Hello,

We sell survey and teaching equipment by catalogue to mapping firms, university labs and technical colleges. Our customers keep asking for an electric drone that takes off and lands vertically on four rotors but cruises on a wing, because their fields have no runway and a multicopter covers too little ground. We expect to sell 400 a year. It should sit in the middle of the market on price.

It carries a mapping camera of up to 0.3 kg looking straight down, and sends its live picture. The camera's body is 72 x 60 x 48 mm. Its foot has four 4.3 mm holes at 82 x 46 mm, and the 44 mm lens stands 12 mm below the foot. We already stock a 22.2 V, 16 Ah pack (190 x 76 x 65 mm, 2 kg), so please use it. The motors that swap with our spares bolt on by four M3 screws on a 25 mm circle.

We need 40 minutes at about 20 m/s, plus two minutes of hover for take-off and landing. Full thrust must be at least 1.3 times the weight, and the airframe must take 3 g. Take-off mass stays under 7 kg and span under 1.8 m. It travels in an estate car, so no piece may be longer than 1 m, and one person should put it together in ten minutes with hand keys.

It flies in dry weather and lands on short grass. The rotors must stay dead while someone works on it with the battery connected, and nobody should have to reach through a rotor to arm it.

We have a general workshop with machining, sheet metal, welding, printing, routing and laser cutting, and regular suppliers for castings, mouldings of all kinds, composites, extrusions, electronics and finishing.

Regards

# The design

The pack alone is 2 kg, so I plan for 5.63 kg at take-off, 0.13 kg of it ballast. I size the structure for 6.2 kg, because the density of the foam is not settled. At 5.63 kg each rotor lifts 55.2 / 4 = 13.8 N in hover. The wing must carry the aircraft well below 20 m/s. With about 0.43 m² and a lift coefficient of 1.1 it stalls near 14 m/s, and even at the 7 kg limit near 15.5 m/s. A span of 1,600 gives that area with chords of 282 at the panel joint and 240 near the tip.

**Who pushes in cruise**

The plain answer is four fixed lift motors and a fifth that pushes. It needs no tilt joints, but four stopped propellers drag through the whole cruise and the fifth motor is dead weight in hover. Tilting all four leaves none idle, but adds two more joints, and the rear propellers would swing down towards the wing and booms. I tilt the front pair only. Two propellers then stand still in cruise, and the front pair also steers in yaw: tilted 12° in opposite senses they give 2 x 13.8 x sin 12° x 0.2175 = 1.2 N m.

Each side gets its own servo, since one shared shaft could not tilt the two differently. The joint turns from 15° aft to 95° forward. The rotor's axis crosses the tilt axis, so thrust puts almost no torque on the servo. What remains is the weight of motor, propeller and bracket, 0.2 kg at about 55 mm, or 0.11 N m, against a stall torque of 2.45 N m. The harder load is gyroscopic. Propeller and can have about 1.4e-4 kg m²; at 940 rad/s and a tilt of 7 rad/s that makes 0.9 N m across the joint. A bracket held on one disc would put all of that into one bearing. I use a servo with a disc on each side and a U-bracket over both, folded from 2 mm 5052 aluminium. The servo lies in two identical milled halves that close on a turned sleeve on the arm.

The front propellers are 12 x 8 inch. At 485 rpm/V the unloaded speed is 10,770 rpm, a pitch speed of 36 m/s, which leaves thrust at 20 m/s. The rear ones only lift, so they are 13 x 5.5. Sixteen-inch propellers would hover on less current, but with the arms 435 apart their tips would pass 14 mm from the centreline, over the pod.

**One line for motors and tail**

A single tail boom would need separate motor arms as well. Twin booms do both jobs: on each side a 16 x 14 carbon tube carries the front motor, passes under the wing, carries the rear motor and continues to the tail. At full thrust, about 24 N a rotor, the arm sees 24 x 170 = 4.1 N m at its cross hole ahead of the fairing. With the hole taken off, the section modulus is about 120 mm³, so 34 MPa before the hole's own stress concentration.

The rotors stand at x = 71 and 670, so their midpoint is 370.5. The aircraft should balance there in hover and close to it in cruise. That puts the battery in the nose, centred at x = 205, and the balance at 367 with the motors forward. Ballast in the nose brings it to 360 for the sake of cruise, and to about 364 in hover, where the front pair carries 51% of the weight. The rear discs then overlap the wing's trailing edge by about 85 mm, and the wing takes back part of their lift. Moving the rear motors 85 mm aft would clear it, but the front pair would then carry 57% of the weight in hover. I accept the overlap.

For transport the tubes part behind the rear motors. A 14 mm spigot runs inside both, with one screw a side. The left spigot is 12 mm longer and enters first, so nobody has to line up two at once. The outer wings slide on 12 and 8 mm carbon joiners, with one screw a wing. At 6.2 kg and 3 g an outer wing lifts about 58 N. The main joiner sees 58 x 0.25 = 14.5 N m over 88 mm³, or 165 MPa. Its lock hole, 22 mm inside the joint, leaves only 55 mm³ for about 12.9 N m. That is 235 MPa before the hole's own stress concentration, and it is the weakest place. Beyond the joiner the 8 x 6 spar sees about 7.5 N m over 34 mm³, or 220 MPa. Two plywood ribs, 6 thick, tie spar to joiner, so the foam does not have to pass that moment.

**Foam, and what it asks**

A laid-up composite shell would be stiffer, but needs hours of hand work on each of 400 aircraft. Printed skins would be heavy at this span. I choose steam-moulded bead foam over carbon tubes. It asks for trailing edges 3 thick, hollows that open towards the tool, and separate glued covers over wing and tail hollows. It also needs 21 different mouldings, many of them handed, and that is the large outlay.

Foam cannot hold a screw, so every screw lands in plywood, metal or plastic. The decks, pads and ribs are laser-cut birch, which needs no tool of its own. Nylon spacers carry the squeeze of the locks past the foam. The rear mounts are milled from 6061, because clamp, motor face and pin hole must agree. The bay covers, hatch dish and lock bushes are injection-moulded in ABS.

The camera sits in a belly module that comes out with four screws. Its lens ends 5 mm above the flat belly, where stiff stalks could touch it, so a clear acrylic pane 1.5 thick closes the lens hole. A lug on each cheek of the bay stops the module from going in backwards.

**148 amps**

Each motor draws up to 0.7 x 485 x π / 30 = 36 A, inside its 40 A speed controller. Four motors and the servo supplies make about 148 A. The battery plug is rated for 150 A, with 8 AWG leads. A 150 A fuse would be loaded to 99%, so I fit a 200 A one, loaded to 74%. A board shares the current out; its four heavy copper layers aren't in the model yet. The controllers sit under the centre wing, with their fins in vented scoops. Front motor leads run inside the arm tubes and leave a slack loop at the tilt joint; rear leads run in a duct under the wing. Two 6 V regulators feed the servos, so a fault on one side leaves the other tilt servo alive. Nine-pin connectors mate as the wings slide on, and a jack in the right boom connects the elevator.

The safety switch sits in the pod's right wall at x = 318. The front discs end at 240, even tilted fully aft, and the rear ones begin at 505, so a hand reaches it clear of both.

**Building and opening it**

The decks and front hatch bar are trapped as the pod halves close. Sleeves, arm tubes and fairings follow, then tilt joints, rear motors and electronics. Tail and wings are built on the bench. In the field the owner plugs on the tail and two wings, drives four lock screws, straps in the battery and closes the hatch with three screws.

**Against the brief**

- Mass under 7 kg: met on my estimate of 5.6 to 6.1 kg, or 6.2 with a 0.3 kg camera instead of the 0.195 drawn; to be weighed.
- Span under 1.8 m: met, 1,600 mm. Pieces under 1 m: met; pod and tail are each 834 mm long, with the blades parked across.
- Camera, pack and 25 mm motor circle: met; the camera's nuts stand at 82 x 46, the tray takes 190 x 76 x 65, and all motor holes lie on 25. The live picture goes out through a transmitter in the left wing.
- Thrust 1.3 times the weight: about 95 N in all, estimated at 1.5 times after the wing's loss, or 1.36 at 6.2 kg; to be tested, and if it is too little the rear motors must move aft.
- 40 minutes: with a lift-to-drag ratio of 8 and half the power lost in the drive, cruise takes about 290 W with electronics. Of 355 Wh I use 80% and spend 38 in hover, which leaves 51 minutes; to be tested.
- Two minutes of hover: about 52 A in all; heating of the controllers is to be tested.
- 3 g: to be tested with a static load; the main joiner's lock hole is the place to watch. Its peak stress has to be worked out against the tube's strength first, and the 1 mm wall thickened if that isn't enough.
- Ten-minute assembly: to be tested.
- Safe arming: met, with the switch 78 mm behind the front discs and 187 ahead of the rear ones. Dead rotors: not shown. The controller's output stage holds back every pulse, but the speed controllers stay live; whether one fault can start a rotor has to be worked out, and a separate cut-off added if so. Only pulling the battery plug isolates the supply.
- Dry weather: met; the motors and tilt servos have no seals, so it must stay dry. Short grass: to be tested. The clear pane lies 3 mm below the lens; its effect on the picture is to be tested.
- Middle price: not costed; parts, labour and moulds have to be added up for 400 a year.

The weak spots come from my own choices and stay open. The margin of stability in cruise is thin, so the balance must be checked before each first flight. Without ballast the margin would be perhaps 2.5% to 7% of the chord; 0.13 kg at x = 60 brings the balance 7 mm forward and the lower figure to about 5%. The ballast is a block of self-adhesive steel weights on a flat seat in the nose, and goes in through the hatch before the battery. Heavier foam would shift the balance aft, so the ballast is to be set by weighing, and the margin tested in flight; if it falls short, the tailplane must grow. If the fuse opens in flight the aircraft falls, which is why it has its margin; plug and leads have to be tested for the overload it lets through. At 148 A the plug is itself at 99% of its rating, so its heating has to be worked out, and a bigger one fitted if it runs too hot.

With the motors forward the propellers reach 32 mm below the belly, so a landing in cruise trim can break them. Flying pieces can injure, so such a landing has its own switch on the transmitter: the controller then stops the front motors and tilts them upright, clear of the ground. The pilot throws it 10 m up. At 16 m/s and a glide ratio of 8 that leaves about 5 s, and the tilt takes a quarter of a second. The upright motors put the balance 4 mm aft again, and the lower margin at about 3.5%. All this has to be tested, and I hold back the release until it is.

design.py (build123d, millimetres) builds the pieces and their assembly, and ends with product, the parts list, where each made piece names the folder of its shop programs. Its other words: bodies: what moves as one, the first standing still; joins: how the copies of a body hold; joints: a tree, each at 0 in the pose drawn; loops: pins that close a linkage; cables: drawn only; order: each copy with the way it comes from, and how far; show: about six seconds of the product at work; yearly: how many are made in a year; spec: the ratings, loads, sizes and flows of such a product; drives: what moves each axis; tools: tool points with their payload; balances: it walks, flies, swims or balances. Part 1 of 4:

FILE: design.py
"""A twin-boom tilt-rotor VTOL aeroplane of moulded foam and carbon tube.

x runs aft from the nose, y to the right wing, z up from the belly. Airframe mouldings and decks keep this datum as their own.
"""

import contextlib
import functools
import math
from types import SimpleNamespace

from build123d import *


# ---------------------------------------------------------------- sizes

GLUE = 0.1  # play of a glued seat
SEAM = 0.3  # gap round what comes off
PLY, M3_CLEAR, M3_LOOSE, M2_CLEAR = 3, 3.4, 4, 2.2
PILOT, FINE_PILOT = 1.5, 1.2  # holes in plywood for screws of 2.2 and 1.7
T_NUT_D, T_NUT_LONG, T_NUT_FLANGE = 4, 4.2, (10, 0.8)  # M3 x 5 tee nut
T_NUT_CLEAR, NUT_ROOM = 4.3, 11  # round its barrel, where that stands out of the plywood, and round its flange
SPACER, WIDE_SPACER = (6, 3.2), (8, T_NUT_CLEAR)  # spacers take the screws' squeeze past the foam
LOCK_PLATE, LOCK_THICK, LOCK_FLOAT = 18, 6, 1.5  # plywood under the tube of each lock; its screw draws it into line before the glue sets
SCREW_SLEEVE, SLEEVE_HOLE = (4, 3.1), 4.1  # nylon round each screw that crosses a bore with leads in it
SPIGOT_LEAD, MOUTH_LEAD, LINER_WALL = 0.6, 0.4, 0.8  # lead-ins of tubes that plug together; rubber on the edges of their slots
TRAILING_EDGE = 3  # of every trailing edge, as thin as beads fill

# Arms and rotors
ARM_Y, ARM_Z = 217.5, 120
TILT_X, REAR_X = 71, 670
TUBE_D, TUBE_BORE = 16, 14
ARM_X, BOOM_END = (114, 700), 1236
ARM_SLOT, BOOM_SLOT, SLOT_HIGH = (356, 398), (1180, 1200), 9  # cable ways in the tubes' sides
JOINER_X, JOINER_BORE, JOINER_LEAD = (535, 770), 12, 12  # carbon spigot of the boom; the left one is longer and enters first
JACK_BODY, SOCKET_LONG, SOCKET_PIN_X, SOCKET_PIN_D = 12, 22, 516, 2  # the elevator's 3.5 jack; a pin through the arm tube sets its socket
BOOM_LOCK_X, BOOM_LOCK_Z = 558, 145
FAIRING_X, FAIRING_R, FAIRING_END_R, FAIRING_TAPER = (251, 622), 27.5, 11, 50
FAIRING_SLOT, ARM_HOLE_X = (270.5, 23, 6.5), 241  # the slot: x, length, width
FAIRING_HOLLOWS, FAIRING_BORE = [(294, 346), (352, 408), (414, 476), (482, 542)], 47  # under the tube; the second is its cable way
FAIRING_BAYS = [((294, 346), 129), ((414, 470), 129), ((488, 542), 139)]  # over the tube: limits in x, and roof

# Pod: x, half width, bottom, top, fullness above and below, height of the widest line
POD = [(2, 3, 58, 64, 2, 2, 61), (5, 11, 51, 73, 2, 2, 61), (12, 19, 44, 82, 2, 2, 61), (26, 29, 36, 94, 2, 2.1, 61), (48, 40, 26, 109, 2.1, 2.2, 62),
       (75, 49, 18, 124, 2.2, 2.3, 63), (105, 57, 11, 137, 2.3, 2.4, 64), (140, 65, 5, 148, 2.4, 2.5, 66), (180, 72, 1, 157, 2.4, 2.6, 68),
       (225, 78, -2, 164, 2.5, 2.7, 71), (275, 81, -3, 170, 2.5, 2.8, 74), (330, 83, -3, 175, 2.5, 2.9, 77), (385, 83, -3, 178, 2.5, 2.9, 79),
       (440, 81, -3, 179, 2.5, 2.9, 81), (495, 77, -2, 177, 2.5, 2.9, 85), (545, 71, 7, 173, 2.5, 2.8, 92), (595, 63, 25, 168, 2.5, 2.6, 100),
       (640, 54, 44, 163, 2.4, 2.4, 107), (680, 45, 61, 159, 2.3, 2.3, 113), (720, 37, 78, 155, 2.1, 2.1, 118), (757, 29, 93, 151, 2, 2, 122)]
ROOM = [(20, 16, 48, 79, 2.1, 2.1, 61), (48, 33, 33, 99, 2.3, 2.2, 62), (75, 42.5, 24.5, 106, 2.8, 2.3, 63), (105, 50.5, 17.5, 107, 3.6, 2.4, 64), (140, 58.5, 11.5, 112, 3.9, 2.5, 66),
        (180, 65.5, 7.5, 121, 4, 2.6, 68), (275, 75, 7, 134, 4, 2.9, 74), (345, 77, 12, 146, 4, 3.3, 77), (440, 75, 12, 146, 4, 3.3, 81),
        (495, 71, 12, 141, 4, 3.3, 85), (545, 65, 14, 137, 4, 2.8, 92), (595, 57, 31.5, 137, 3.6, 2.6, 100), (680, 39, 67.5, 131, 3.2, 2.3, 113), (716, 31.5, 83, 131, 2.8, 2.1, 118), (750, 24, 98, 140, 2.4, 2, 121)]
POD_END, POD_END_Z, POD_END_R = POD[-1][0], POD[-1][6], POD[-1][1]
FIREWALL, CONE_TIP, CONE_SPIGOT = 6, 814, 20
PROBE_X, PROBE_Z, PROBE_D = (-20, 42), 61, 4
NOSE_VENT = (38, 59, 22, 7)  # x, z, length, height
AIR_OUTLET = ((650, 698), 15)  # x, half width
BELLY_PADS, BELLY_PAD_HALF = ((214, 244, 1.5), (510, 537, 7)), 39  # seats for landing gear: x from, x to, floor
PAD_MARK = (24, 12.5, 1)  # y, diameter, depth
BELLY_PORT = (550, 13, 18)  # x, y, diameter
NOSE_LINE, TAIL_LINE = (16, 48, 15.5), 712  # moulded seams: on top of the nose x from, x to, half width; round the pod's tail
MARK_D, FILL_MARKS = 18, [(274, 0, 0, 0), (579, 0, 18.5, -20), (318, 135, 122.5, 0), (533, 135, 122.3, 0)]  # left by the mould's fill guns: x, y, z, slope
SWITCH_AT, SWITCH_D = (318, 74, 77), 8  # safety switch in the right wall, outside all rotor discs

# Hatch: its edge in plan, and the height of its seat along the pod
HATCH_EDGE = [(100, 39), (181, 58), (260, 66), (330, 69), (394, 70), (479, 68), (540, 59), (594, 48), (660, 35), (720, 23)]
HATCH_CORNERS = (24, 8)
HATCH_SEAT = [(80, 110), (124, 110), (181, 123), (260, 133), (330, 152), (440, 152), (504, 146), (594, 142), (690, 138), (730, 138)]
HATCH_LEDGE, HATCH_OPENING_Z = 8, 95
HATCH_WALL, HATCH_HOLLOW = 4.5, (112, 688)
HATCH_TONGUE, HATCH_PIVOT, HATCH_SWING = (88, 20, 119), (100, 0, 135), 12  # hooks under the nose: x of its tip, half width, top; the hatch swings down on it
HATCH_SCREWS = [(389, 53, 162), (389, -53, 162), (704, 0, 150)]  # the washers' seats
HATCH_BARS = [(389, 14, 118, 152), (704, 16, 40, 138)]  # x, width, length, top
BAR_ENDS = (8, 158)  # width and span of the front bar's ends, trapped in the pod's walls
WASHER_D = 20
DISH_X, DISH_Z, DISH_D, DISH_WALL, DISH_DRAFT = 383, (155, 172), 73, 1.6, 2
CANOPY_LINE = (167, 266, 33)  # moulded outline on the hatch: x from, x to, half width

# Belly module
BAY_X, BAY_TOP, BAY_CORNER = (345, 486), 96, 15
MODULE_TOP, MODULE_FLOOR, MODULE_ROOM, CHEEK_Y = 56, 14, 67, 72
MODULE_TONGUE, MODULE_KEY = 7, (350, 364)  # a lug on each cheek stops a module that is turned round
ARROW = [(363, 2), (355, 2), (355, 5), (349, 0)]  # moulded in the module's floor, pointing ahead
CAMERA_X, LENS_HOLE, LENS_RING, PANE_SEAT, PANE_THICK = 415.5, 50, 66, 2, 1.5  # the pane lies in the ring, a little above the belly
CAMERA_FOOT = 3
CAMERA_SCREWS = [(sx * 41, sy * 23) for sx in (1, -1) for sy in (1, -1)]
TAB_SIZE, TAB_Z, TAB_SCREW_Y, SEAT_WIDE = (33, 70), 2, 25, 20
TAB_ENDS = [(BAY_X[0], -1), (BAY_X[1], 1)]
TAB_OUT = 4.5  # the tab's middle lies so far beyond the bay

# Plywood decks, trapped in the pod's walls: height, and the edge in plan
BATTERY_TRAY = (29, [(100, 39.5), (130, 49.5), (180, 60), (240, 67), (322, 71)])
POWER_DECK = (101, [(350, 78), (420, 77), (482, 73.5)])
CONTROLLER_DECK = (84, [(493, 73), (545, 67), (590, 59.5)])
COMPASS_DECK = (110, [(610, 56), (672, 43)])
BATTERY_X, BATTERY_SIZE, STRAP_WIDE, STRAP_THICK = 205, (190, 76, 65), 20, 1.2  # with ballast and the motors forward it balances at x = 360, 63 behind the leading edge at the arms
BALLAST_X, BALLAST_Z, BALLAST_SIZE = 60, 41, (28, 38, 16)  # steel weights on a flat seat in the nose, set by weighing
STRAP_X, BATTERY_PAD = (BATTERY_X - 58, BATTERY_X + 58), (160, 25, 1.5)  # a hook-and-loop pad under each edge holds the pack fore and aft
FUSE_X, FUSE_Y, FUSE_SIZE, MONITOR_Y, MONITOR_SIZE = BATTERY_X + 20, 14, (50, 22, 22), -24, (40, 25, 10)  # on the battery
BOARD_X, BOARD_SIZE, BOARD_THICK, BOARD_RISE = 438, (56, 64), 1.6, 5
BOARD_HOLES = [(sx * 23, sy * 27) for sx in (1, -1) for sy in (1, -1)]
BOARD_INLET = [(-20, 6.5), (-20, -6.5)]  # battery plus and minus
XT60_SIZE, XT60_PITCH, XT60_BODY, XT60_SPIGOT, XT60_PLUG, XT60_PINS = (15.5, 8.1), 7.2, 8, 7.5, 16, 11  # the pins stand so far inside the board's edge
OUTLET_X = (-9.5, 9.5)  # each side's sockets, for the front and the rear speed controller
BOARD_OUTLETS = [[(x + side * pole * XT60_PITCH / 2, side * (BOARD_SIZE[1] / 2 - XT60_PINS)) for pole in (-1, 1)] for side in (1, -1) for x in OUTLET_X]  # plus and minus
BOARD_AUX, AUX_PITCH = (23, 9), 2.5  # each side's keyed socket for its regulator
BOARD_CORNER, BOARD_HOLE, INLET_HOLE, OUTLET_HOLE = 3, 3.2, 4.5, 2.7
SENSOR_AT, MODULE_X, CONTROLLER_X, COMPASS_X = (290, -52), 356, 542, 641
REGULATOR_AT, REGULATOR_SIZE = (522, 41), (43, 22, 9)  # one each side
VOLTS, MOTOR_KV, PEAK_TORQUE = 22.2, 485, 0.7
ROTOR_AMPS, SUPPLY_AMPS, FUSE_AMPS = math.ceil(PEAK_TORQUE * MOTOR_KV * math.pi / 30), 150, 200

# Wing sections as Bezier points: share of the chord, share of the height
UPPER = [(0, 0), (0, 0.5), (0.17, 1.4), (0.55, 1.25), (1, 0)]
LOWER = [(0, 0), (0, 1.2), (0.11, 1.5), (0.3, 0.6), (1, 0)]
EVEN_SIDED = [(0, 0), (0, 0.7), (0.15, 1.5), (0.5, 1), (1, 0)]
# Centre wing: y, x of leading and trailing edge, their heights, thickness above and below the chord
JOINT_Y = 253
STUB = [(30, 212, 700, 115, 122, 52, 17), (42, 213, 684, 115, 122, 52, 17), (52, 215, 664, 115, 122, 51, 17), (64, 222, 647, 116, 122, 49, 17), (74, 234, 636, 119, 122, 46, 17),
        (82, 248, 629, 123, 122, 43, 16), (92, 262, 622, 127, 123, 39, 14), (105, 273, 615, 131, 123, 35.5, 12), (123, 281, 609, 134, 123, 32.5, 11),
        (150, 287, 603, 135, 123, 31, 10), (185, 292, 596, 136, 123.5, 29.5, 9), (220, 297, 590, 136, 124, 28.5, 8.5), (JOINT_Y, 302, 584, 136, 124, 28, 8.5)]
# Outer wing: y, x of leading and trailing edge, thickness above and below the chord
DIHEDRAL = 0.03
WING = [(JOINT_Y + SEAM, 302, 584, 28, 8.5), (767, 239, 479, 23, 7)]
WING_TIP = [WING[1], (777, 242, 450, 21.5, 6.5), (786, 248, 416, 18, 5.5), (793, 257, 380, 13.5, 4.5), (798, 270, 346, 8, 3), (800, 286, 320, 3, 1.5)]
SPARS = [(401, 143.5, 14, 12, 150), (478, 138, 10, 8, 85)]  # x, z, sleeve, joiner, its depth in the outer wing
JOINER_REACH = (150, 85)  # into the sleeves
WING_SPAR_Y, WING_SPAR_SHARE, WING_SPAR_D, WING_SPAR_RISE = (270, 748), 0.28, 8, 6
# Hollows under the glued lower covers: from and to in span, from and to in shares of the chord
PANEL_SKIN, WING_COVER = 4, (265, 772, 0.035, 0.765)
WING_BAYS = [(268, 400, 0.05, 0.25), *((y, y + 117, 0.05, 0.25) for y in (405, 527, 649)), (268, 405, 0.4, 0.745), (410, 512, 0.31, 0.7), (453, 616, 0.655, 0.745),
             (500, 580, 0.31, 0.375), (566, 596, 0.31, 0.7), (601, 650, 0.31, 0.375), (634, 766, 0.31, 0.7), (663, 766, 0.655, 0.745)]
SPAR_RIBS, SPAR_RIB_THICK = [((367, 413), 272, (130, 154.5)), ((348, 413), 395, (134.5, 156))], 6  # plywood that ties spar and main joiner: x, inner face, z
TAIL_COVER, TAIL_BAYS = (-192, 192, 0.08, 0.625), [(-186, -114, 0.2, 0.605), (-109, -28, 0.2, 0.605), (22, 109, 0.2, 0.605), (114, 186, 0.2, 0.605)]
STUB_HOLLOW, STUB_HOLLOW_Y = [(312, 133), (336, 133), (342, 137), (382, 137), (382, 155.5), (352, 153.5), (326, 147.5), (312, 141)], 84
# Hollows in the centre wing, open to the cabin: sections (x, z) along the span
ROOT_HOLLOWS = [
    [(45, [(256, 111), (354, 111), (354, 147), (330, 147), (256, 127)]), (80, [(265, 113), (354, 112), (354, 147), (330, 147), (265, 129)]),
     (105, [(287, 125), (339, 123), (339, 147), (330, 147), (287, 135)]), (150, [(299, 132), (339, 129), (339, 147), (330, 147), (299, 138)])],
    [(35, [(488, 121), (585, 123), (585, 133), (540, 140), (488, 142)]), (75, [(488, 121), (583, 123), (583, 132), (540, 140), (488, 142)]),
     (105, [(488, 125), (567, 126), (567, 132), (540, 139), (488, 142)]), (168, [(488, 128), (549, 128), (549, 134), (535, 137), (488, 142)])],
    [(45, [(431, 118), (468, 119), (468, 132), (431, 132)]), (80, [(431, 118), (468, 119), (468, 132), (431, 132)]), (108, [(431, 125), (468, 126), (468, 132), (431, 132)])]]
SLEEVE_SADDLE = (412, 130, 154.5)  # foam that closes over the main sleeve: to x, to y, top
ROOT_RIB = [(387, 130), (492, 130), (492, 145), (415, 154), (387, 154)]
PLUG_X, PLUG_Z, PLUG_SCREWS, PLUG_ROOM = 436, 140.5, 25, (33, 20, 14)  # DE-9
PLUG_BODY, PLUG_SET, FLANGE = (19.2, 10.6, 8), 3, 1  # the flange's face lies so far behind the joint
RIB_SEAT = PLUG_SET + FLANGE + PLY
LOCK_Y, LOCK_Z, BUSH_D, BUSH_HIGH = 231, 157.5, 11, 4
SLEEVE_Z = (SPARS[0][1] - SPARS[0][2] / 2, SPARS[0][1] + SPARS[0][2] / 2)
COVER_X, COVER_Y, COVER_SEAT = (388, 460), 88, (151.5, 148.5)
COVER_TONGUE, COVER_SEAM = ((418, 450), 70.5), (420, 200)  # x and end of the tongue; corner of the seam round the lock
SEAM_WIDE, SEAM_DEEP = 1, 0.6
LOOM_X, LOOM_Z = (416, 455), (136.5, 145)
WING_GROOVE, GROOVE_WIDE = [(PLUG_X, 271), (PLUG_X, 400), (362, 505), (362, 615)], 6
RADIO_AT, RADIO_SIZE, AERIAL_PLUG = (394, 615, 150), (44, 26, 7), 5
WHIPS, WHIP_LONG, WHIP_D = [(377, 612, -30), (408, 612, 20)], 88, 2.2  # x, y, lean aft
MUSHROOM_AT, MUSHROOM_TOP, MUSHROOM_D, STEM_D = (403, 621), 214, 23, 3

# Speed controller bays under the centre wing
ESC_BAY_X, ESC_BAY_Y, ESC_BAY_TOP = (358, 432), (116, 187), 133.5
ESC_X, ESC_Y, ESC_SIZE, ESC_FINS = (377, 415), 147, (24, 44, 6), (8, 4, 5)  # fins of the heat sink, in the cover's scoop: count, pitch, height
TUNNEL_WIDE, TUNNEL_FLOOR = (34, 20), 124.5  # from each controller to the cabin; an XT60 plug passes
LID_AT, LID_WALL, SCOOP_DEEP = (404, 150, 127), 1.5, 8
LID_EDGE = [(-60, 37), (28, 37), (28, 19), (60, 19)]  # one cover serves both sides
LID_SCREWS = [(-53, 28), (-53, -28), (52, 10), (52, -10)]
SCREW_PAD_D, SCREW_PAD_THICK = 12, 6
STRIP_X, STRIP_Y, STRIP_WIDE, STRIP_Z = (434, 580), 179, 18, 116.5
STRIP_GROOVE, STRIP_DUCT = 12, 6  # a 3.5 bullet in its sleeve passes beside two leads

# Control surfaces
AILERON_Y, AILERON_SHARE, AILERON_HINGES, AILERON_HORN = (373, 715), 0.79, (60, 274), 170
ELEVATOR_Y, ELEVATOR_X, ELEVATOR_HINGES, ELEVATOR_HORN = 182, 1289, (62, 302), 191
FLAP_GAP, FLAP_END_GAP, FLAP_BEVEL = 0.6, 1.5, 22
HINGE_RISE, LEAF, HINGE_SCREWS = 1.3, (10, 25, 0.8), [(6.5, 8), (6.5, -8)]
HINGE_PAD, HINGE_PAD_THICK = [(1.5, 13), (8, 13), (10, 18), (18.5, 18)], 6
HINGE_RELIEF = 1  # below and beside a fixed pad's seat, where the moving pad swings in
HORN_AFT, HORN_PAD, HORN_BASE, HORN_PIN, HORN_SCREWS = 21, (24, 20), 1.5, (-17, 12), (0.5, 6)
HORN_NUT_ROOM, AILERON_NUT_DEEP = 5.6, 1.8  # in the thin elevator it goes right through
STIFFENER_AFT, STIFFENER = 35, (1, 326, 2.5)
ROD_LONG, ROD_D, ROD_Y, ROD_OVER, ROD_LEG, ROD_BEND = 80, 2, 4.2, 7, 8.5, 3
SERVO_X, SERVO_Y, SERVO_THICK, SERVO_ARM = (-7, 21), (-30, -4), 13, 15  # 17 g servo about its shaft
SERVO_SOCKET_AT, SERVO_SOCKET, SERVO_PLUG = (-18, -12), (8, 8, 4), 6  # in the open pocket ahead of the servo

# Tail
TAIL_X, TAIL_HALF_THICK = (1150, 1337), 10
TAIL_POD = [(1146, 10.5, 109, 131, 2, 2, 121), (1152, 14, 106, 135, 2, 2, 121), (1168, 17.5, 103, 138, 2.2, 2, 121), (1200, 19, 101, 139, 2.3, 2, 121), (1270, 19, 101, 139, 2.3, 2, 121),
            (1305, 17, 104, 138, 2.3, 2, 121), (1326, 12, 109, 137, 2.4, 2, 121), (1338, 5, 115, 135.5, 2.6, 2, 121)]
TAIL_SPAR_X, TAIL_SPAR_D, TAIL_GROOVE_X = 1180, 6, 1193
FIN_X, FIN_Z = 1155, 134
FIN = [(0, 0, 178, 8, 8), (155, 82, 202, 6, 6)]  # height, leading and trailing edge, half thicknesses
FIN_TIP = [FIN[1], (163, 87, 177, 5.5, 5.5), (170, 93, 151, 4.5, 4.5), (175, 101, 133, 3, 3), (177, 110, 122, 1.5, 1.5)]
FIN_TONGUE = ((87, 143), 23, 3.5)  # along the root, depth, half thickness
RUDDER_LINE, RUDDER_PAD, FIN_SLOT, FIN_BAY = ((138, 0), (159, 126)), (165, 51, 28, 34), (99, 11, 28, 6), (87, 55)

# Tilt joint, about its axis
TILT_SERVO, TILT_SERVO_FRONT, DISC_D, DISC_THICK = (40, 40, 20), 10, 20, 3
DISC_HOLES = [(7, 0), (-7, 0), (0, 7), (0, -7)]
HOLDER_X, HOLDER_HALF, HOLDER_TOP, HOLDER_SPLIT, HOLDER_CHAMFER = (-12, 36), 22, 12.5, 0.3, 1.2
NECK_END, NECK_HALF, NECK_SCREWS = 66, 11.5, (49, 60)
LUG_X, LUG_R = -16, 4
HOLDER_SLOTS, HOLDER_WINDOW, WINDOW_CHAMFER, CHAMBER_HALF, SHAFT_NOTCH = (9, 10, 25, 6.5), (29, 41, 7), 0.8, 9.6, 5
GROMMET_WALL, GROMMET_LIP = 0.8, 1.2
PILLAR_D, PILLAR_X, PILLAR_EDGE, CROSS_HOLE = 19, ARM_X[0] - TILT_X, 0.3, 3.2
BRACKET_IN, BRACKET_THICK, BRACKET_BEND, BRACKET_TOP, BRACKET_WIDE, BRACKET_WEB_D = 25.5, 2, 2, 32, 22, 34
DISC_CLEAR, HUB_CLEAR, SHAFT_CLEAR, MOTOR_PCD = 2.9, 6, 9, 25
MOTOR_HOLES = [(MOTOR_PCD / 2 * math.cos(math.radians(a)), MOTOR_PCD / 2 * math.sin(math.radians(a))) for a in (45, 135, 225, 315)]

# Rear motor mount, about the rotor axis on the tube's centre line
SADDLE_X, SADDLE_HALF, SADDLE_ROUND, EAR_HALF, EAR_TOP, CLAMP_SPLIT = (-46, -25), 10.5, 5, 16, 5, 0.2
SADDLE_MID, EAR_SCREW_Y = sum(SADDLE_X) / 2, 13.2
PLATE_D, PLATE_Z, PLATE_SLOTS, PLATE_BORE = 42, (8.5, 12), (9, 17, M3_CLEAR), 11
EAR_CORNER, EAR_THREAD, EAR_PITCH, EAR_CLEAR = 3, 2.5, 0.45, 2.9
CAP_TOP, DOWEL_D, LAMINATE, SHIM = 10.5, 3, 1, 0.5
DOWEL_HOLE = 2.98  # reamed, a press fit on the ISO 2338 m6 pin
DOWEL_SHORT = 0.3  # the pin is pressed in against a stop, so far short of the tube's bore

# Motors: can diameter, height of base and can, seat of the propeller, stator diameter; propellers: diameter, pitch, chord
FRONT_MOTOR = SimpleNamespace(d=36, base=6, top=39, seat=46, stator=28, hub=12, spinner=29)
REAR_MOTOR = SimpleNamespace(d=54, base=5, top=20, seat=35, stator=44, hub=9, spinner=20)
FRONT_PROPELLER, REAR_PROPELLER = (305, 203, 17), (330, 140, 22)
MOTOR_SHAFT, MOTOR_BEARING, STUD_D, STUD_GRIP, TOMMY_D = 4, (9, 4), 6, 8, 3


# ---------------------------------------------------------------- features and skins

def middle(limits):
    return (limits[0] + limits[1]) / 2


def extent(limits):
    return limits[1] - limits[0]


def about(centre, size):
    return centre - size / 2, centre + size / 2


def both_sides(edge):
    """A closed outline from the points of its right half."""
    return [*((x, -y) for x, y in edge), *reversed(edge)]


def outline(points, radius=0):
    with BuildSketch() as shape:
        Polygon(*points, align=None)
        if radius:
            fillet(shape.vertices(), radius)
    return shape.sketch


def prism(sketch, z, mode=Mode.SUBTRACT, at=Plane.XY):
    """The sketch, extruded between the heights z over the plane at."""
    extrude(at.offset(z[0]) * sketch, extent(z), dir=at.z_dir, mode=mode)


def slab(x, y, z, radius=0, mode=Mode.SUBTRACT, at=Plane.XY):
    """A block between limits, with its upright corners rounded."""
    prism(outline([(x[0], y[0]), (x[1], y[0]), (x[1], y[1]), (x[0], y[1])], radius), z, mode, at)


def rounds(centres, d, z, mode=Mode.SUBTRACT, at=Plane.XY):
    """Round holes or bosses between the heights z."""
    with BuildSketch() as circles:
        with Locations(*centres):
            Circle(d / 2)
    prism(circles.sketch, z, mode, at)


def slots(places, long, wide, z, mode=Mode.SUBTRACT, at=Plane.XY):
    with BuildSketch() as ovals:
        with Locations(*places):
            SlotOverall(long, wide)
    prism(ovals.sketch, z, mode, at)


def lock_plate_pocket(centre, z, room):
    """The seat of a lock plate between the heights z, and the room for its nut."""
    slab(about(centre[0], LOCK_PLATE + 2 * LOCK_FLOAT), about(centre[1], LOCK_PLATE + 2 * LOCK_FLOAT), z, 2)
    rounds([centre], T_NUT_FLANGE[0] + 2 * LOCK_FLOAT, (z[0] - room, z[0]))


def turned(points, mode=Mode.ADD):
    """A body of revolution about z through the points (radius, height)."""
    revolve(Plane.XZ * outline(points), Axis.Z, mode=mode)


SIDE = Plane.XZ  # a side view: its height runs to the left, against y
END = Plane.YZ  # an end view: its height runs aft


def across(y):
    """Limits in y as heights over the side view."""
    return -y[1], -y[0]


def even(rows, count, keys):
    """Rows at even steps, on curves through the given ones that never overshoot."""
    steps = [math.hypot(b[0] - a[0], max(abs(b[k] - a[k]) for k in keys)) for a, b in zip(rows, rows[1:])]
    rates = [[(v - u) / h for u, v in zip(a, b)] for a, b, h in zip(rows, rows[1:], steps)]
    slopes = [rates[0], *([2 * p * q / (p + q) if p * q > 0 else 0 for p, q in zip(a, b)] for a, b in zip(rates, rates[1:])), rates[-1]]
    out = []
    for i in range(count):
        s, k = i * sum(steps) / (count - 1), 0
        while k < len(steps) - 1 and s > steps[k]:
            s, k = s - steps[k], k + 1
        t, h = s / steps[k], steps[k]
        out.append([(1 + 2 * t) * (1 - t) ** 2 * a + t * (1 - t) ** 2 * h * p + t * t * (3 - 2 * t) * b + t * t * (t - 1) * h * q
                    for a, b, p, q in zip(rows[k], rows[k + 1], slopes[k], slopes[k + 1])])
    return out


def hull_section(x, half, bottom, top, above, below, mid, whole):
    """A rounded frame across x: its right half, or the whole."""
    edges = []
    for w in (half, -half) if whole else (half,):
        for high, fullness in ((top - mid, above), (bottom - mid, below)):
            k = (8 * 2 ** (-1 / fullness) - 4) / 3
            edges.append(Edge.make_bezier((x, w, mid), (x, w, mid + high * k), (x, w * k, mid + high), (x, 0, mid + high)))
    return Wire(edges if whole else [*edges, Edge.make_line((x, 0, bottom), (x, 0, top))])


def hull(rows, count, whole=False):
    return Solid.make_loft([hull_section(*row, whole) for row in even(rows, count, (1, 2, 3))])


def ruled(sections):
    """A body through polygons of (x, z), each at its y."""
    return Solid.make_loft([Wire.make_polygon([(x, y, z) for x, z in points]) for y, points in sections], ruled=True)


def aerofoil(y, nose, tail, nose_z, tail_z, above, below, curves=(UPPER, LOWER)):
    upper, lower = ([Vector(nose + (tail - nose) * s, y, nose_z + (tail_z - nose_z) * s + side * (high * h + TRAILING_EDGE / 2 * s)) for s, h in curve]
                    for curve, high, side in zip(curves, (above, below), (1, -1)))
    return Wire([Edge.make_bezier(*reversed(upper)), Edge.make_bezier(*lower), Edge.make_line(lower[-1], upper[-1])])


def ordinate(curve, share):
    """Height of a section's curve at a share of its chord."""
    low, high = 0, 1
    for _ in range(40):
        t = (low + high) / 2
        s, h = (sum(math.comb(4, i) * t ** i * (1 - t) ** (4 - i) * point[k] for i, point in enumerate(curve)) for k in (0, 1))
        low, high = (t, high) if s < share else (low, t)
    return h


def chord_z(x, y):
    """The outer wing's chord plane."""
    _, nose, tail, nose_z, tail_z, *_ = STUB[-1]
    return nose_z + (x - nose) * (tail_z - nose_z) / (tail - nose) + (y - JOINT_Y) * DIHEDRAL


def wing_row(y):
    share = (y - WING[0][0]) / (WING[1][0] - WING[0][0])
    return [a + (b - a) * share for a, b in zip(*WING)]


def wing_x(y, share):
    _, nose, tail, *_ = wing_row(y)
    return nose + share * (tail - nose)


def tail_x(y, share):
    return TAIL_X[0] + share * extent(TAIL_X)


def wing_z(x, y, side):
    """The outer wing's upper (1) or lower (-1) skin."""
    _, nose, tail, above, below = wing_row(y)
    share = (x - nose) / (tail - nose)
    return chord_z(x, y) + side * ((above * ordinate(UPPER, share) if side > 0 else below * ordinate(LOWER, share)) + TRAILING_EDGE / 2 * share)


def tail_z(x, y, side):
    share = (x - TAIL_X[0]) / extent(TAIL_X)
    return ARM_Z + side * (TAIL_HALF_THICK * ordinate(EVEN_SIDED, share) + TRAILING_EDGE / 2 * share)


def panel(rows, tip, height, curves):
    """A straight panel with its rounded tip."""
    main, end = (Solid.make_loft([aerofoil(y, nose, tail, height(nose, y), height(tail, y), above, below, curves) for y, nose, tail, above, below in part])
                 for part in (rows, even(tip, 5, (1, 2))))
    return main.fuse(end)


@functools.cache
def pod_skin():
    """The right half of the pod, with its flat belly."""
    with BuildPart() as skin:
        add(hull(POD, 30))
        split(bisect_by=Plane.XY)
    return skin.part


@functools.cache
def centre_skin():
    """The right half of pod and centre wing."""
    with BuildPart() as skin:
        add(pod_skin())
        add(Solid.make_loft([aerofoil(*row) for row in even(STUB, 13, (1, 2))]))
    return skin.part


@functools.cache
def wing_skin():
    return panel(WING, WING_TIP, chord_z, (UPPER, LOWER))


@functools.cache
def tail_skin():
    return Solid.make_loft([aerofoil(y, *TAIL_X, ARM_Z, ARM_Z, TAIL_HALF_THICK, TAIL_HALF_THICK, (EVEN_SIDED, EVEN_SIDED)) for y in (-ARM_Y, ARM_Y)])


def fairing_half(side):
    """The upper (1) or lower (-1) half of the body round an arm tube, on the tube's centre line."""
    nose, tail = FAIRING_X
    with BuildPart() as half:
        with BuildSketch():
            with BuildLine():
                Polyline((nose, FAIRING_END_R), (nose, 0), (tail, 0), (tail, FAIRING_END_R))
                Bezier((nose, FAIRING_END_R), (nose + FAIRING_TAPER / 3, FAIRING_R), (nose + FAIRING_TAPER, FAIRING_R))
                Line((nose + FAIRING_TAPER, FAIRING_R), (tail - FAIRING_TAPER, FAIRING_R))
                Bezier((tail - FAIRING_TAPER, FAIRING_R), (tail - FAIRING_TAPER / 3, FAIRING_R), (tail, FAIRING_END_R))
            make_face()
        revolve(axis=Axis.X, revolution_arc=180)
    return half.part if side > 0 else mirror(half.part, Plane.XY, mode=Mode.PRIVATE)


def hatch_plan(grow, ends=None):
    """The hatch from above, larger by grow; ends: other limits along the pod."""
    ends = ends or (HATCH_EDGE[0][0] - grow, HATCH_EDGE[-1][0] + grow)
    edge = [(x, y + grow) for x, y in HATCH_EDGE]
    edge = [(edge[0][0] - 10, edge[0][1] - 3), *edge[1:-1], (edge[-1][0] + 10, edge[-1][1] - 2)]
    with BuildSketch() as plan:
        with BuildLine():
            right, left = Spline(*edge), Spline(*((x, -y) for x, y in edge))
            Line(right @ 0, left @ 0)
            Line(right @ 1, left @ 1)
        make_face()
        with Locations((middle(ends), 0)):
            Rectangle(extent(ends), 200, mode=Mode.INTERSECT)
        for end, radius in zip((0, -1), HATCH_CORNERS):
            fillet(plan.vertices().group_by(Axis.X)[end], radius + min(max(grow, -3), 3))
    return plan.sketch


def hatch_room(grow):
    """What lies over the hatch's seat."""
    with BuildPart() as room:
        prism(hatch_plan(grow), (100, 200), Mode.ADD)
        prism(outline([*HATCH_SEAT, (HATCH_SEAT[-1][0], 90), (HATCH_SEAT[0][0], 90)]), (-100, 100), at=SIDE)
    return room.part


def bay_side(grow, bottom=-30):
    """The belly bay from the side."""
    return outline([(BAY_X[0] - grow, bottom), (BAY_X[1] + grow, bottom), (BAY_X[1] + grow, BAY_TOP), (BAY_X[0] - grow, BAY_TOP)], BAY_CORNER + grow)


def cover_seat():
    """What lies under the wire cover's seat, from the side."""
    return outline([(COVER_X[0] - 1, 130), (COVER_X[1] + 1, 130), (COVER_X[1] + 1, COVER_SEAT[1]), (COVER_X[0] - 1, COVER_SEAT[0])])


def cover_room(grow, tongue_end):
    """What lies over the wire cover's seat."""
    x, tongue = ((low - grow, high + grow) for low, high in (COVER_X, COVER_TONGUE[0]))
    with BuildPart() as room:
        slab(x, (COVER_Y - grow, JOINT_Y + 20), (140, 180), 12 + grow, Mode.ADD)
        slab(tongue, (tongue_end, COVER_Y + 15), (140, 180), mode=Mode.ADD)
        prism(cover_seat(), (-300, 0), at=SIDE)
        slab((x[0] - 1, SLEEVE_SADDLE[0] - grow), (0, SLEEVE_SADDLE[1] - grow), (140, SLEEVE_SADDLE[2]))
    return room.part


def seam_round(front, rear, half, z):
    """A narrow wall up from z, round an outline with a round front and a square rear."""
    with BuildSketch(Plane.XY.offset(z)) as line:
        for grow, mode in ((SEAM_WIDE / 2, Mode.ADD), (-SEAM_WIDE / 2, Mode.SUBTRACT)):
            with BuildLine():
                nose, tail, side = front - grow, rear + grow, half + grow
                Bezier((tail, side), (nose - (tail - nose) / 3, side), (nose - (tail - nose) / 3, -side), (tail, -side))
                Line((tail, -side), (tail, side))
            make_face(mode=mode)
    extrude(line.sketch, 60)


def mark_plane(x, y, z, slope):
    return Plane(Pos(x, y, z) * Rot(0, slope, 0))


def deck_plan(deck):
    return outline(both_sides(deck[1]), 3)


def lid_plan(grow):
    (front, wide), (step, _), (_, narrow), (rear, _) = LID_EDGE
    return outline(both_sides([(front - grow, wide + grow), (step + grow, wide + grow), (step + grow, narrow + grow), (rear + grow, narrow + grow)]), 5)


def hinge_pad_plan(start=HINGE_PAD[0][0]):
    """A hinge pad, from start behind the hinge line."""
    return outline(both_sides([(start, HINGE_PAD[0][1]), *HINGE_PAD[1:]]), 1.5)


def linkage(skin, inner, outer, side, hinges, station):
    """Seats and pins of a control surface that is hinged on its upper (1) or lower (-1) skin, from inner to outer."""
    start, end = (Vector(*p, skin(*p, side)) for p in (inner, outer))
    axis = (end - start).normalized()
    aft = Vector(axis.Y, -axis.X).normalized()
    frame = Plane(start + axis * station, x_dir=aft, z_dir=aft.cross(axis) * -side)

    def depth(x, face):
        spot = frame.origin + aft * x
        return (frame.origin.Z - skin(spot.X, spot.Y, face)) * side

    def slope(x, face):
        return math.degrees(math.atan((depth(x - 8, face) - depth(x + 8, face)) / 16))

    lean = Plane(frame.location * Rot(0, slope(0, side), 0) * Rot(180, 0, 0))
    horn = Pos(HORN_AFT, 0, depth(HORN_AFT, -side)) * Rot(0, slope(HORN_AFT, -side), 0)
    pin = (horn * Pos(HORN_PIN[0], 0, HORN_PIN[1])).position
    shaft_z = depth(pin.X - ROD_LONG, -side) - SERVO_THICK / 2
    climb = math.asin((pin.Z - shaft_z - SERVO_ARM) / ROD_LONG)
    servo = frame.location * Pos(pin.X - ROD_LONG * math.cos(climb), 0, shaft_z)
    return SimpleNamespace(
        start=start, end=end, axis=axis, aft=aft, frame=frame, pivot=start + lean.z_dir * HINGE_RISE, horn=frame.location * horn, servo=servo,
        hinges=[Plane(start + axis * s, x_dir=lean.x_dir, z_dir=lean.z_dir).location for s in hinges],
        rod=servo * Pos(0, 0, SERVO_ARM) * Rot(0, -math.degrees(climb), 0),
        stiffener=Plane(frame.origin + aft * STIFFENER_AFT + frame.z_dir * depth(STIFFENER_AFT, side), x_dir=aft, z_dir=frame.z_dir).location)


AILERON = linkage(wing_z, *((wing_x(y, AILERON_SHARE), y) for y in AILERON_Y), 1, AILERON_HINGES, AILERON_HORN)
ELEVATOR = linkage(tail_z, (ELEVATOR_X, -ELEVATOR_Y), (ELEVATOR_X, ELEVATOR_Y), -1, ELEVATOR_HINGES, ELEVATOR_HORN)
SPAR_ENDS = [Vector(x, y, chord_z(x, y) + WING_SPAR_RISE) for y in WING_SPAR_Y for x in [wing_x(y, WING_SPAR_SHARE)]]
SPAR_WAY = SPAR_ENDS[1] - SPAR_ENDS[0]
SPAR_PLANE = Plane(SPAR_ENDS[0], x_dir=SPAR_WAY, z_dir=SPAR_WAY.cross(Vector(0, 0, 1).cross(SPAR_WAY)))
FORWARD = Rot(0, 0, 180)
SOCKET_SEAT = Pos(*SERVO_SOCKET_AT, (SERVO_SOCKET[2] - SERVO_THICK) / 2)  # from a servo's shaft


def flap_plan(flap, ahead, inset):
    """A control surface from above, from so far ahead of its hinge line and inset from its ends."""
    a, b = (p - flap.aft * ahead + flap.axis * (inset * way) for p, way in ((flap.start, 1), (flap.end, -1)))
    return outline([(a.X, a.Y), (a.X + 90, a.Y), (b.X + 90, b.Y), (b.X, b.Y)])


def house_flap(flap):
    """In the fixed surface: the cut-out, the seats of the hinge pads with their reliefs, and the servo's pocket."""
    prism(flap_plan(flap, FLAP_GAP, 0), (90, 200))
    pad_edge, pad_half = HINGE_PAD[0]
    for hinge in flap.hinges:
        seat = Plane(hinge * FORWARD)
        prism(hinge_pad_plan(-3), (-HINGE_PAD_THICK, 3), at=seat)
        slab((-3, pad_edge), about(0, 2 * (pad_half + HINGE_RELIEF)), (-HINGE_PAD_THICK - HINGE_RELIEF, 3), at=seat)
    servo_pocket(flap)


def servo_pocket(flap):
    servo, deep = Plane(flap.servo), (-SERVO_THICK / 2, 15)
    slab((SERVO_X[0] - GLUE, SERVO_X[1] + GLUE), (SERVO_Y[0] - GLUE, SERVO_Y[1] + 1), deep, at=servo)
    slab((SERVO_X[0] - 5.5, SERVO_X[1] + 5.5), (SERVO_Y[1] - 8, SERVO_Y[1] - 4), deep, at=servo)  # lugs
    slab((-11, 11), (SERVO_Y[1], 6), deep, 2, at=servo)  # the arm's swing
    slab((-23, 0), (SERVO_Y[0] - GLUE, 4), deep, at=servo)  # lead, plug and socket


def shape_flap(skin, flap, nut_deep):
    """The moving surface: cut from the skin, bevelled, with the seats of its pads and the room for the horn's nuts."""
    add(skin)
    prism(flap_plan(flap, -FLAP_GAP, FLAP_END_GAP), (90, 200), Mode.INTERSECT)
    section = Plane(flap.frame.location * Rot(90, 0, 0))
    prism(outline([(-2, 2), (FLAP_GAP, 2), (FLAP_GAP + 20 * math.tan(math.radians(FLAP_BEVEL)), 22), (-2, 22)]), (-250, 250), at=section)
    for hinge in flap.hinges:
        prism(hinge_pad_plan(-3), (-HINGE_PAD_THICK, 3), at=Plane(hinge))
    slab(about(0, HORN_PAD[0] + GLUE), about(0, HORN_PAD[1] + GLUE), (-PLY, 3), 3, at=Plane(flap.horn))
    slots([(middle(HORN_SCREWS), 0)], extent(HORN_SCREWS) + HORN_NUT_ROOM, HORN_NUT_ROOM, (-PLY - nut_deep, 0), at=Plane(flap.horn))


def panel_plan(chord, inner, outer, front, rear, grow=0):
    return outline([(chord(inner, front) - grow, inner - grow), (chord(inner, rear) + grow, inner - grow), (chord(outer, rear) + grow, outer + grow), (chord(outer, front) - grow, outer + grow)], 5)


def hollow_panel(skin, chord, cover, bays, webs=()):
    """The seat of a panel's lower cover, and the bays between its ribs; foam stays round each of the webs (limits in x and y)."""
    with BuildPart(mode=Mode.PRIVATE) as seat:
        prism(panel_plan(chord, *cover, GLUE), (90, 200), Mode.ADD)
        add(Pos(0, 0, PANEL_SKIN) * skin, mode=Mode.SUBTRACT)
    with BuildPart(mode=Mode.PRIVATE) as hollows:
        for bay in bays:
            prism(panel_plan(chord, *bay), (90, 200), Mode.ADD)
        for web in webs:
            slab(*((low - PANEL_SKIN, high + PANEL_SKIN) for low, high in web), (90, 200), PANEL_SKIN)
        add(Pos(0, 0, -PANEL_SKIN) * skin, mode=Mode.INTERSECT)
    for room in (seat, hollows):
        add(room.part, mode=Mode.SUBTRACT)


def panel_cover(skin, chord, cover):
    add(skin)
    prism(panel_plan(chord, *cover), (90, 200), Mode.INTERSECT)
    add(Pos(0, 0, PANEL_SKIN - GLUE / 2) * skin, mode=Mode.SUBTRACT)


def left_hand(part, plane=Plane.XZ):
    with BuildPart() as left:
        add(mirror(part, plane, mode=Mode.PRIVATE))
    return left.part


# ---------------------------------------------------------------- foam mouldings

@functools.cache
def pod_half():
    """The right half, without what it has alone."""
    with BuildPart() as pod:
        add(centre_skin())
        with BuildPart(mode=Mode.SUBTRACT):  # seam on top of the nose
            seam_round(*NOSE_LINE, PROBE_Z + 5)
            add(Pos(SEAM_DEEP / 2, 0, -SEAM_DEEP) * hull(POD, 30, whole=True), mode=Mode.SUBTRACT)
        with BuildPart(mode=Mode.SUBTRACT):  # seam round the tail
            slab(about(TAIL_LINE, SEAM_WIDE), (-1, 60), (50, HATCH_SEAT[-1][1] + 1), mode=Mode.ADD)
            add(hull([(x, half - SEAM_DEEP, bottom + SEAM_DEEP, top - SEAM_DEEP, *shape) for x, half, bottom, top, *shape in POD[-3:]], 5, whole=True), mode=Mode.SUBTRACT)
        add(Pos(0, ARM_Y, ARM_Z) * fairing_half(1))
        slab(STRIP_X, (STRIP_Y - STRIP_WIDE / 2, ARM_Y - FAIRING_R - 1), (STRIP_Z, 126), 3, Mode.ADD)  # ledge above the plywood strip
        # Cabin, hatch and belly bay
        with BuildPart(mode=Mode.SUBTRACT):
            add(hull(ROOM, 22, whole=True))
            slab(about(BALLAST_X, BALLAST_SIZE[0] + 4), (-60, 60), (0, BALLAST_Z))  # foam stays as the ballast's seat
        add(hatch_room(SEAM), mode=Mode.SUBTRACT)
        prism(hatch_plan(-HATCH_LEDGE, (HATCH_EDGE[0][0] + 14, HATCH_BARS[1][0] - 12)), (HATCH_OPENING_Z, 190))
        tip, half, top = HATCH_TONGUE
        slab((tip - 1, HATCH_EDGE[0][0] + 20), about(0, 2 * (half + SEAM)), (HATCH_OPENING_Z, top + GLUE))
        prism(bay_side(0), (-100, 10), at=SIDE)
        for sections in ROOT_HOLLOWS:
            add(ruled(sections), mode=Mode.SUBTRACT)
        for deck in (BATTERY_TRAY, POWER_DECK, CONTROLLER_DECK, COMPASS_DECK):
            prism(deck_plan(deck), (deck[0], deck[0] + PLY + GLUE))
        (x, wide, _, top), (rear_x, rear_wide, rear_long, rear_top) = HATCH_BARS
        slab(about(x + (BAR_ENDS[0] - wide) / 2, BAR_ENDS[0] + GLUE), about(0, BAR_ENDS[1] + GLUE), (top - PLY, top + GLUE))
        slab(about(rear_x, rear_wide + GLUE), about(0, rear_long + GLUE), (rear_top - PLY, rear_top + 1))
        slab(about(rear_x, NUT_ROOM), about(0, NUT_ROOM), (125, rear_top))  # room for the rear nut
        # Nose and underside
        rounds([(0, PROBE_Z)], PROBE_D + GLUE, PROBE_X, at=END)
        slots([NOSE_VENT[:2]], *NOSE_VENT[2:], (-60, -5), at=SIDE)
        slab(AIR_OUTLET[0], about(0, 2 * AIR_OUTLET[1]), (30, 95), 9)
        for x0, x1, floor in BELLY_PADS:
            slab((x0, x1), about(0, 2 * BELLY_PAD_HALF), (-5, floor), 9)
            rounds([(middle((x0, x1)), PAD_MARK[0])], PAD_MARK[1], (floor, floor + PAD_MARK[2]))
        rounds([BELLY_PORT[:2]], BELLY_PORT[2], (-5, 40))
        for mark in FILL_MARKS:
            rounds([(0, 0)], MARK_D, (-4, 1), at=mark_plane(*mark))
        for end, way in TAB_ENDS:
            slab(about(end + way * TAB_OUT, TAB_SIZE[0] + 2 * SEAM), about(0, TAB_SIZE[1] + 2 * SEAM), (-5, TAB_Z + 2 * PLY), 7)
            rounds([(end + way * (SEAT_WIDE / 2 + SEAM), TAB_SCREW_Y)], NUT_ROOM, (0, 20))
        # Spar sleeves, wing plug and lock
        for x, z, sleeve, *_ in SPARS:
            rounds([(x, z)], sleeve + GLUE, across((0, JOINT_Y + 1)), at=SIDE)
        add(cover_room(SEAM, COVER_TONGUE[1] - 2 * HATCH_LEDGE), mode=Mode.SUBTRACT)
        x, z, sleeve, *_ = SPARS[0]
        for y in ((0, max(y for _, y in HATCH_EDGE) + 2 * SEAM), (SLEEVE_SADDLE[1], JOINT_Y + 1)):  # open under hatch and wire cover
            slab(about(x, sleeve + 1), y, (z, 170))
        lock_plate_pocket((x, LOCK_Y), (SLEEVE_Z[0] - LOCK_THICK, 160), 3.6)
        prism(outline(ROOT_RIB, 3), across((JOINT_Y - RIB_SEAT, JOINT_Y + 1)), at=SIDE)
        prism(outline(STUB_HOLLOW, 3), across((STUB_HOLLOW_Y, JOINT_Y + 1)), at=SIDE)
        slab(LOOM_X, (40, COVER_Y + 10), LOOM_Z)
        slab(LOOM_X, (COVER_Y + 4, JOINT_Y - 10), (LOOM_Z[0], 160))
        slab(about(PLUG_X, PLUG_ROOM[0]), (JOINT_Y - PLUG_ROOM[1], JOINT_Y - 1), (PLUG_Z - PLUG_ROOM[2] / 2, 160))
        # Speed controller bay and its cable ways
        lid = Plane.XY.shift_origin((*LID_AT[:2], 0))
        prism(lid_plan(SEAM), (100, LID_AT[2]), at=lid)
        rounds(LID_SCREWS, SCREW_PAD_D + GLUE, (100, LID_AT[2] + SCREW_PAD_THICK), at=lid)
        slab(ESC_BAY_X, ESC_BAY_Y, (110, ESC_BAY_TOP), 3)
        for x, wide in zip(ESC_X, TUNNEL_WIDE):
            slab(about(x, wide), (40, ESC_BAY_Y[0] + 5), (TUNNEL_FLOOR, ESC_BAY_TOP))
        slab(ARM_SLOT, (ESC_BAY_Y[1] - 5, ARM_Y - 3), (110, ESC_BAY_TOP))
        prism(outline([(ESC_BAY_X[1] - 8, 110), (STRIP_X[1] + 1, 110), (STRIP_X[1] + 1, STRIP_Z + STRIP_DUCT), (500, STRIP_Z + STRIP_DUCT), (450, ESC_BAY_TOP), (ESC_BAY_X[1] - 8, ESC_BAY_TOP)]),
              across(about(STRIP_Y, STRIP_GROOVE)), at=SIDE)
        # Arm tube and boom lock
        rounds([(ARM_Y, ARM_Z)], TUBE_D + GLUE, ARM_X, at=END)
        for bay, roof in FAIRING_BAYS:
            slab(about(ARM_Y, FAIRING_BORE - 5), (ARM_Z - 15, roof), bay, (roof - ARM_Z) * 0.7, at=END)
        rounds([(BOOM_LOCK_X, ARM_Y)], BUSH_D + GLUE, (BOOM_LOCK_Z - BUSH_HIGH / 2, 160))
        rounds([(BOOM_LOCK_X, ARM_Y)], SPACER[0] + GLUE, (ARM_Z, 160))
    return pod.part


def make_right_pod_half():
    x, y, z = SWITCH_AT
    with BuildPart() as pod:
        add(pod_half())
        rounds([(x, z)], SWITCH_D + GLUE, across((y, y + 20)), at=SIDE)
    return pod.part


def make_left_pod_half():
    return left_hand(pod_half())


@functools.cache
def make_hatch():
    with BuildPart() as hatch:
        add(centre_skin())
        add(hatch_room(0), mode=Mode.INTERSECT)
        with BuildPart(mode=Mode.SUBTRACT):  # the canopy's outline
            seam_round(*CANOPY_LINE, 120)
            add(Pos(0, 0, -SEAM_DEEP) * hull(POD, 30, whole=True), mode=Mode.SUBTRACT)
        with BuildPart(mode=Mode.SUBTRACT):  # hollow underside
            prism(hatch_plan(-HATCH_LEDGE, HATCH_HOLLOW), (100, 200), Mode.ADD)
            slab(about(HATCH_BARS[0][0], WASHER_D + 2 * HATCH_WALL), (-100, 100), (100, 200))
            rounds([(DISH_X, 0)], DISH_D + 3 * HATCH_WALL, (100, 200))
            add(Pos(0, 0, -HATCH_WALL) * hull(POD, 30, whole=True), mode=Mode.INTERSECT)
        mirror(about=Plane.XZ)
        (tip, half, top), root, seat = HATCH_TONGUE, HATCH_EDGE[0][0] + 5, HATCH_SEAT[0][1]
        prism(outline([(tip, seat), (root, seat), (root, top), (tip + 4, top), (tip, top - 3)]), (-half, half), Mode.ADD, SIDE)
        rim, flare = DISH_D / 2 + GLUE / 2, math.tan(math.radians(DISH_DRAFT))
        with BuildSketch(Plane.XZ.shift_origin((DISH_X, 0, 0))):  # the dish's recess keeps its floor
            Polygon((0, DISH_Z[0]), (rim - extent(DISH_Z) * flare, DISH_Z[0]), (rim, DISH_Z[1]), (rim + 12, DISH_Z[1] + 12), (0, DISH_Z[1] + 12), align=None)
        revolve(axis=Axis((DISH_X, 0, 0), (0, 0, 1)), mode=Mode.SUBTRACT)
        for x, y, seat in HATCH_SCREWS:
            rounds([(x, y)], WASHER_D + 1, (seat, 190))
            rounds([(x, y)], WIDE_SPACER[0] + GLUE, (120, 190))
    return hatch.part


@functools.cache
def make_right_wire_cover():
    with BuildPart() as cover:
        add(centre_skin())
        add(cover_room(0, COVER_TONGUE[1]), mode=Mode.INTERSECT)
        with BuildPart(mode=Mode.SUBTRACT):  # and here a moulded seam
            x, y = COVER_SEAM
            line = [(COVER_X[0] - 1, y), (x, y), (x, LOCK_Y), (COVER_X[1] + 2, LOCK_Y)]
            prism(outline([*line, *((x - SEAM_WIDE, y + SEAM_WIDE) for x, y in reversed(line))]), (140, 180), Mode.ADD)
            add(Pos(0, 0, -SEAM_DEEP) * centre_skin(), mode=Mode.SUBTRACT)
        prism(outline(ROOT_RIB, 3), across((JOINT_Y - RIB_SEAT, JOINT_Y + 1)), at=SIDE)
        with BuildPart(mode=Mode.SUBTRACT):  # hollow over the loom
            slab(LOOM_X, (COVER_Y + 8, JOINT_Y - PLUG_ROOM[1] - 8), (140, 180), 5, Mode.ADD)
            add(Pos(0, 0, -HATCH_WALL) * centre_skin(), mode=Mode.INTERSECT)
        rounds([(SPARS[0][0], LOCK_Y)], BUSH_D + GLUE, (LOCK_Z - BUSH_HIGH / 2, 170))
        rounds([(SPARS[0][0], LOCK_Y)], SPACER[0] + GLUE, (140, 170))
    return cover.part


def make_left_wire_cover():
    return left_hand(make_right_wire_cover())

def make_arm_fairing():
    with BuildPart() as fairing:
        add(fairing_half(-1))
        rounds([(0, 0)], TUBE_D + GLUE, ARM_X, at=END)
        for bay in FAIRING_HOLLOWS:
            rounds([(0, 0)], FAIRING_BORE, bay, at=END)
        slots([(FAIRING_SLOT[0], 0)], *FAIRING_SLOT[1:], (-FAIRING_R - 1, 0))
        lock_plate_pocket((BOOM_LOCK_X, 0), (-TUBE_D / 2 - LOCK_THICK, 0), 3)
    return fairing.part


def make_belly_module():
    x = (BAY_X[0] + SEAM, BAY_X[1] - SEAM)
    with BuildPart() as module:
        add(pod_skin())
        slab(x, (-10, 100), (-10, MODULE_TOP), mode=Mode.INTERSECT)
        mirror(about=Plane.XZ)
        slab((MODULE_KEY[1] + SEAM, x[1]), about(0, 2 * (CHEEK_Y - SEAM)), (MODULE_TOP - 1, MODULE_TOP + MODULE_TONGUE), mode=Mode.ADD)  # tongues between the cheeks
        slab((-MODULE_ROOM, MODULE_ROOM), (MODULE_FLOOR, 120), BAY_X, 28, at=END)
        prism(outline([*((x, -y) for x, y in ARROW[:-1]), *reversed(ARROW)]), (MODULE_FLOOR - SEAM_DEEP, MODULE_FLOOR + 1))
        rounds([(CAMERA_X, 0)], LENS_HOLE, (-1, 30))
        rounds([(CAMERA_X, 0)], LENS_RING, (-1, PANE_SEAT))
        rounds([(CAMERA_X + sx, sy) for sx, sy in CAMERA_SCREWS], NUT_ROOM, (MODULE_FLOOR - 2.5, 30))
        for end, way in TAB_ENDS:
            slab(about(end + way * TAB_OUT, TAB_SIZE[0] + GLUE), about(0, TAB_SIZE[1] + GLUE), (-5, TAB_Z + PLY), 7)
    return module.part


@functools.cache
def make_right_cheek():
    with BuildPart() as cheek:
        add(pod_skin())
        prism(bay_side(-GLUE), across((CHEEK_Y, 100)), Mode.INTERSECT, SIDE)
        split(bisect_by=Plane.XY.offset(MODULE_TOP))
        slab(MODULE_KEY, (MODULE_ROOM, CHEEK_Y + 1), (MODULE_TOP, MODULE_TOP + 2 * MODULE_TONGUE), mode=Mode.ADD)
    return cheek.part


def make_left_cheek():
    return left_hand(make_right_cheek())


def make_tail_cone():
    long, radius = CONE_TIP - POD_END - FIREWALL, POD_END_R - 1
    with BuildPart() as cone:
        with BuildSketch(Plane.XZ):
            with BuildLine():
                Polyline((1, long), (0, long), (0, -FIREWALL + 1), ((CONE_SPIGOT - 1) / 2, -FIREWALL + 1), ((CONE_SPIGOT - GLUE) / 2, 0), (radius, 0))
                Bezier((radius, 0), (radius - 5, long / 2), (9, long - 0.5), (1, long))
            make_face()
        revolve(axis=Axis.Z)
    return cone.part


def radio_pocket():
    slab((WING_GROOVE[-1][0] - 4, RADIO_AT[0] + RADIO_SIZE[0] / 2 + 1), about(RADIO_AT[1], RADIO_SIZE[1] + 2), (110, RADIO_AT[2]), 2)


def spar_rib_seats(bottom=None):
    for x, y, z in SPAR_RIBS:
        slab((x[0] - GLUE, x[1] + GLUE), (y - GLUE / 2, y + SPAR_RIB_THICK + GLUE / 2), (bottom or z[0], z[1]))


@functools.cache
def outer_wing():
    with BuildPart() as wing:
        add(wing_skin())
        house_flap(AILERON)
        root = WING[0][0]
        prism(outline(ROOT_RIB, 3), across((root - 1, root + RIB_SEAT)), at=SIDE)
        slab(about(PLUG_X, PLUG_ROOM[0]), (root, root + PLUG_ROOM[1]), about(PLUG_Z, PLUG_ROOM[2]))
        for x, z, _, joiner, deep in SPARS:
            rounds([(x, z)], joiner + GLUE, across((root, root + deep)), at=SIDE)
            slab(about(x, joiner + 2 * GLUE), (WING_SPAR_Y[0], root + deep), (110, z))
        webs = [*((about(x, joiner), (root, root + deep)) for x, _, _, joiner, deep in SPARS), *((x, (y - PANEL_SKIN, y + SPAR_RIB_THICK + PANEL_SKIN)) for x, y, _ in SPAR_RIBS)]
        hollow_panel(wing_skin(), wing_x, WING_COVER, WING_BAYS, webs)
        slab((-1, SPAR_WAY.length + 1), about(0, WING_SPAR_D + GLUE), (-12, WING_SPAR_D / 2), at=SPAR_PLANE)
        spar_rib_seats(110)
        slab(about(SERVO_SOCKET_AT[0], GROOVE_WIDE), (0, 24), (-SERVO_THICK / 2, 15), at=Plane(AILERON.servo))  # from the bay to the servo's socket
        with BuildPart(mode=Mode.SUBTRACT):  # groove for the leads of servo and radio
            for a, b in zip(WING_GROOVE, WING_GROOVE[1:]):
                way = Vector(b) - Vector(a)
                slots([Pos((Vector(a) + Vector(b)) / 2) * Rot(0, 0, math.degrees(math.atan2(way.Y, way.X)))], way.length + GROOVE_WIDE, GROOVE_WIDE, (110, 160), Mode.ADD)
            split(bisect_by=chord_plane(5), keep=Keep.BOTTOM)
        radio_pocket()
    return wing.part


def chord_plane(rise=0):
    origin = Vector(0, 0, chord_z(0, 0) + rise)
    along, out = Vector(1, 0, chord_z(1, 0) - chord_z(0, 0)), Vector(0, 1, DIHEDRAL)
    return Plane(origin, x_dir=along, z_dir=along.cross(out))


def make_right_wing():
    with BuildPart() as wing:
        add(outer_wing())
        rounds([whip[:2] for whip in WHIPS], WHIP_D + GLUE, (140, 180))
    return wing.part


def make_left_wing():
    with BuildPart() as wing:
        add(outer_wing())
        rounds([MUSHROOM_AT], STEM_D + GLUE, (140, 180))
    return left_hand(wing.part)


@functools.cache
def make_right_spar_cover():
    with BuildPart() as cover:
        panel_cover(wing_skin(), wing_x, WING_COVER)
        # Ridges fill the slots under spar and joiners
        slab((SPAR_RIB_THICK, SPAR_WAY.length), about(0, WING_SPAR_D - GLUE), (-11, -(WING_SPAR_D + GLUE) / 2), mode=Mode.ADD, at=SPAR_PLANE)
        for x, z, _, joiner, deep in SPARS:
            ends = SPAR_RIBS[0][1] + 1, min(WING[0][0] + deep - 1, SPAR_RIBS[1][1] + 1)
            prism(outline([*((y, wing_z(x, y, -1) + PANEL_SKIN / 2) for y in ends), *((y, z - (joiner + GLUE) / 2) for y in reversed(ends))]), about(x, joiner), Mode.ADD, END)
        spar_rib_seats()
        servo_pocket(AILERON)
        radio_pocket()
    return cover.part


def make_left_spar_cover():
    return left_hand(make_right_spar_cover())


@functools.cache
def make_right_aileron():
    with BuildPart() as aileron:
        shape_flap(wing_skin(), AILERON, AILERON_NUT_DEEP)
        slab(about(0, STIFFENER[0] + GLUE), about(0, STIFFENER[1] + 1), (-2, STIFFENER[2]), at=Plane(AILERON.stiffener))
    return aileron.part


def make_left_aileron():
    return left_hand(make_right_aileron())
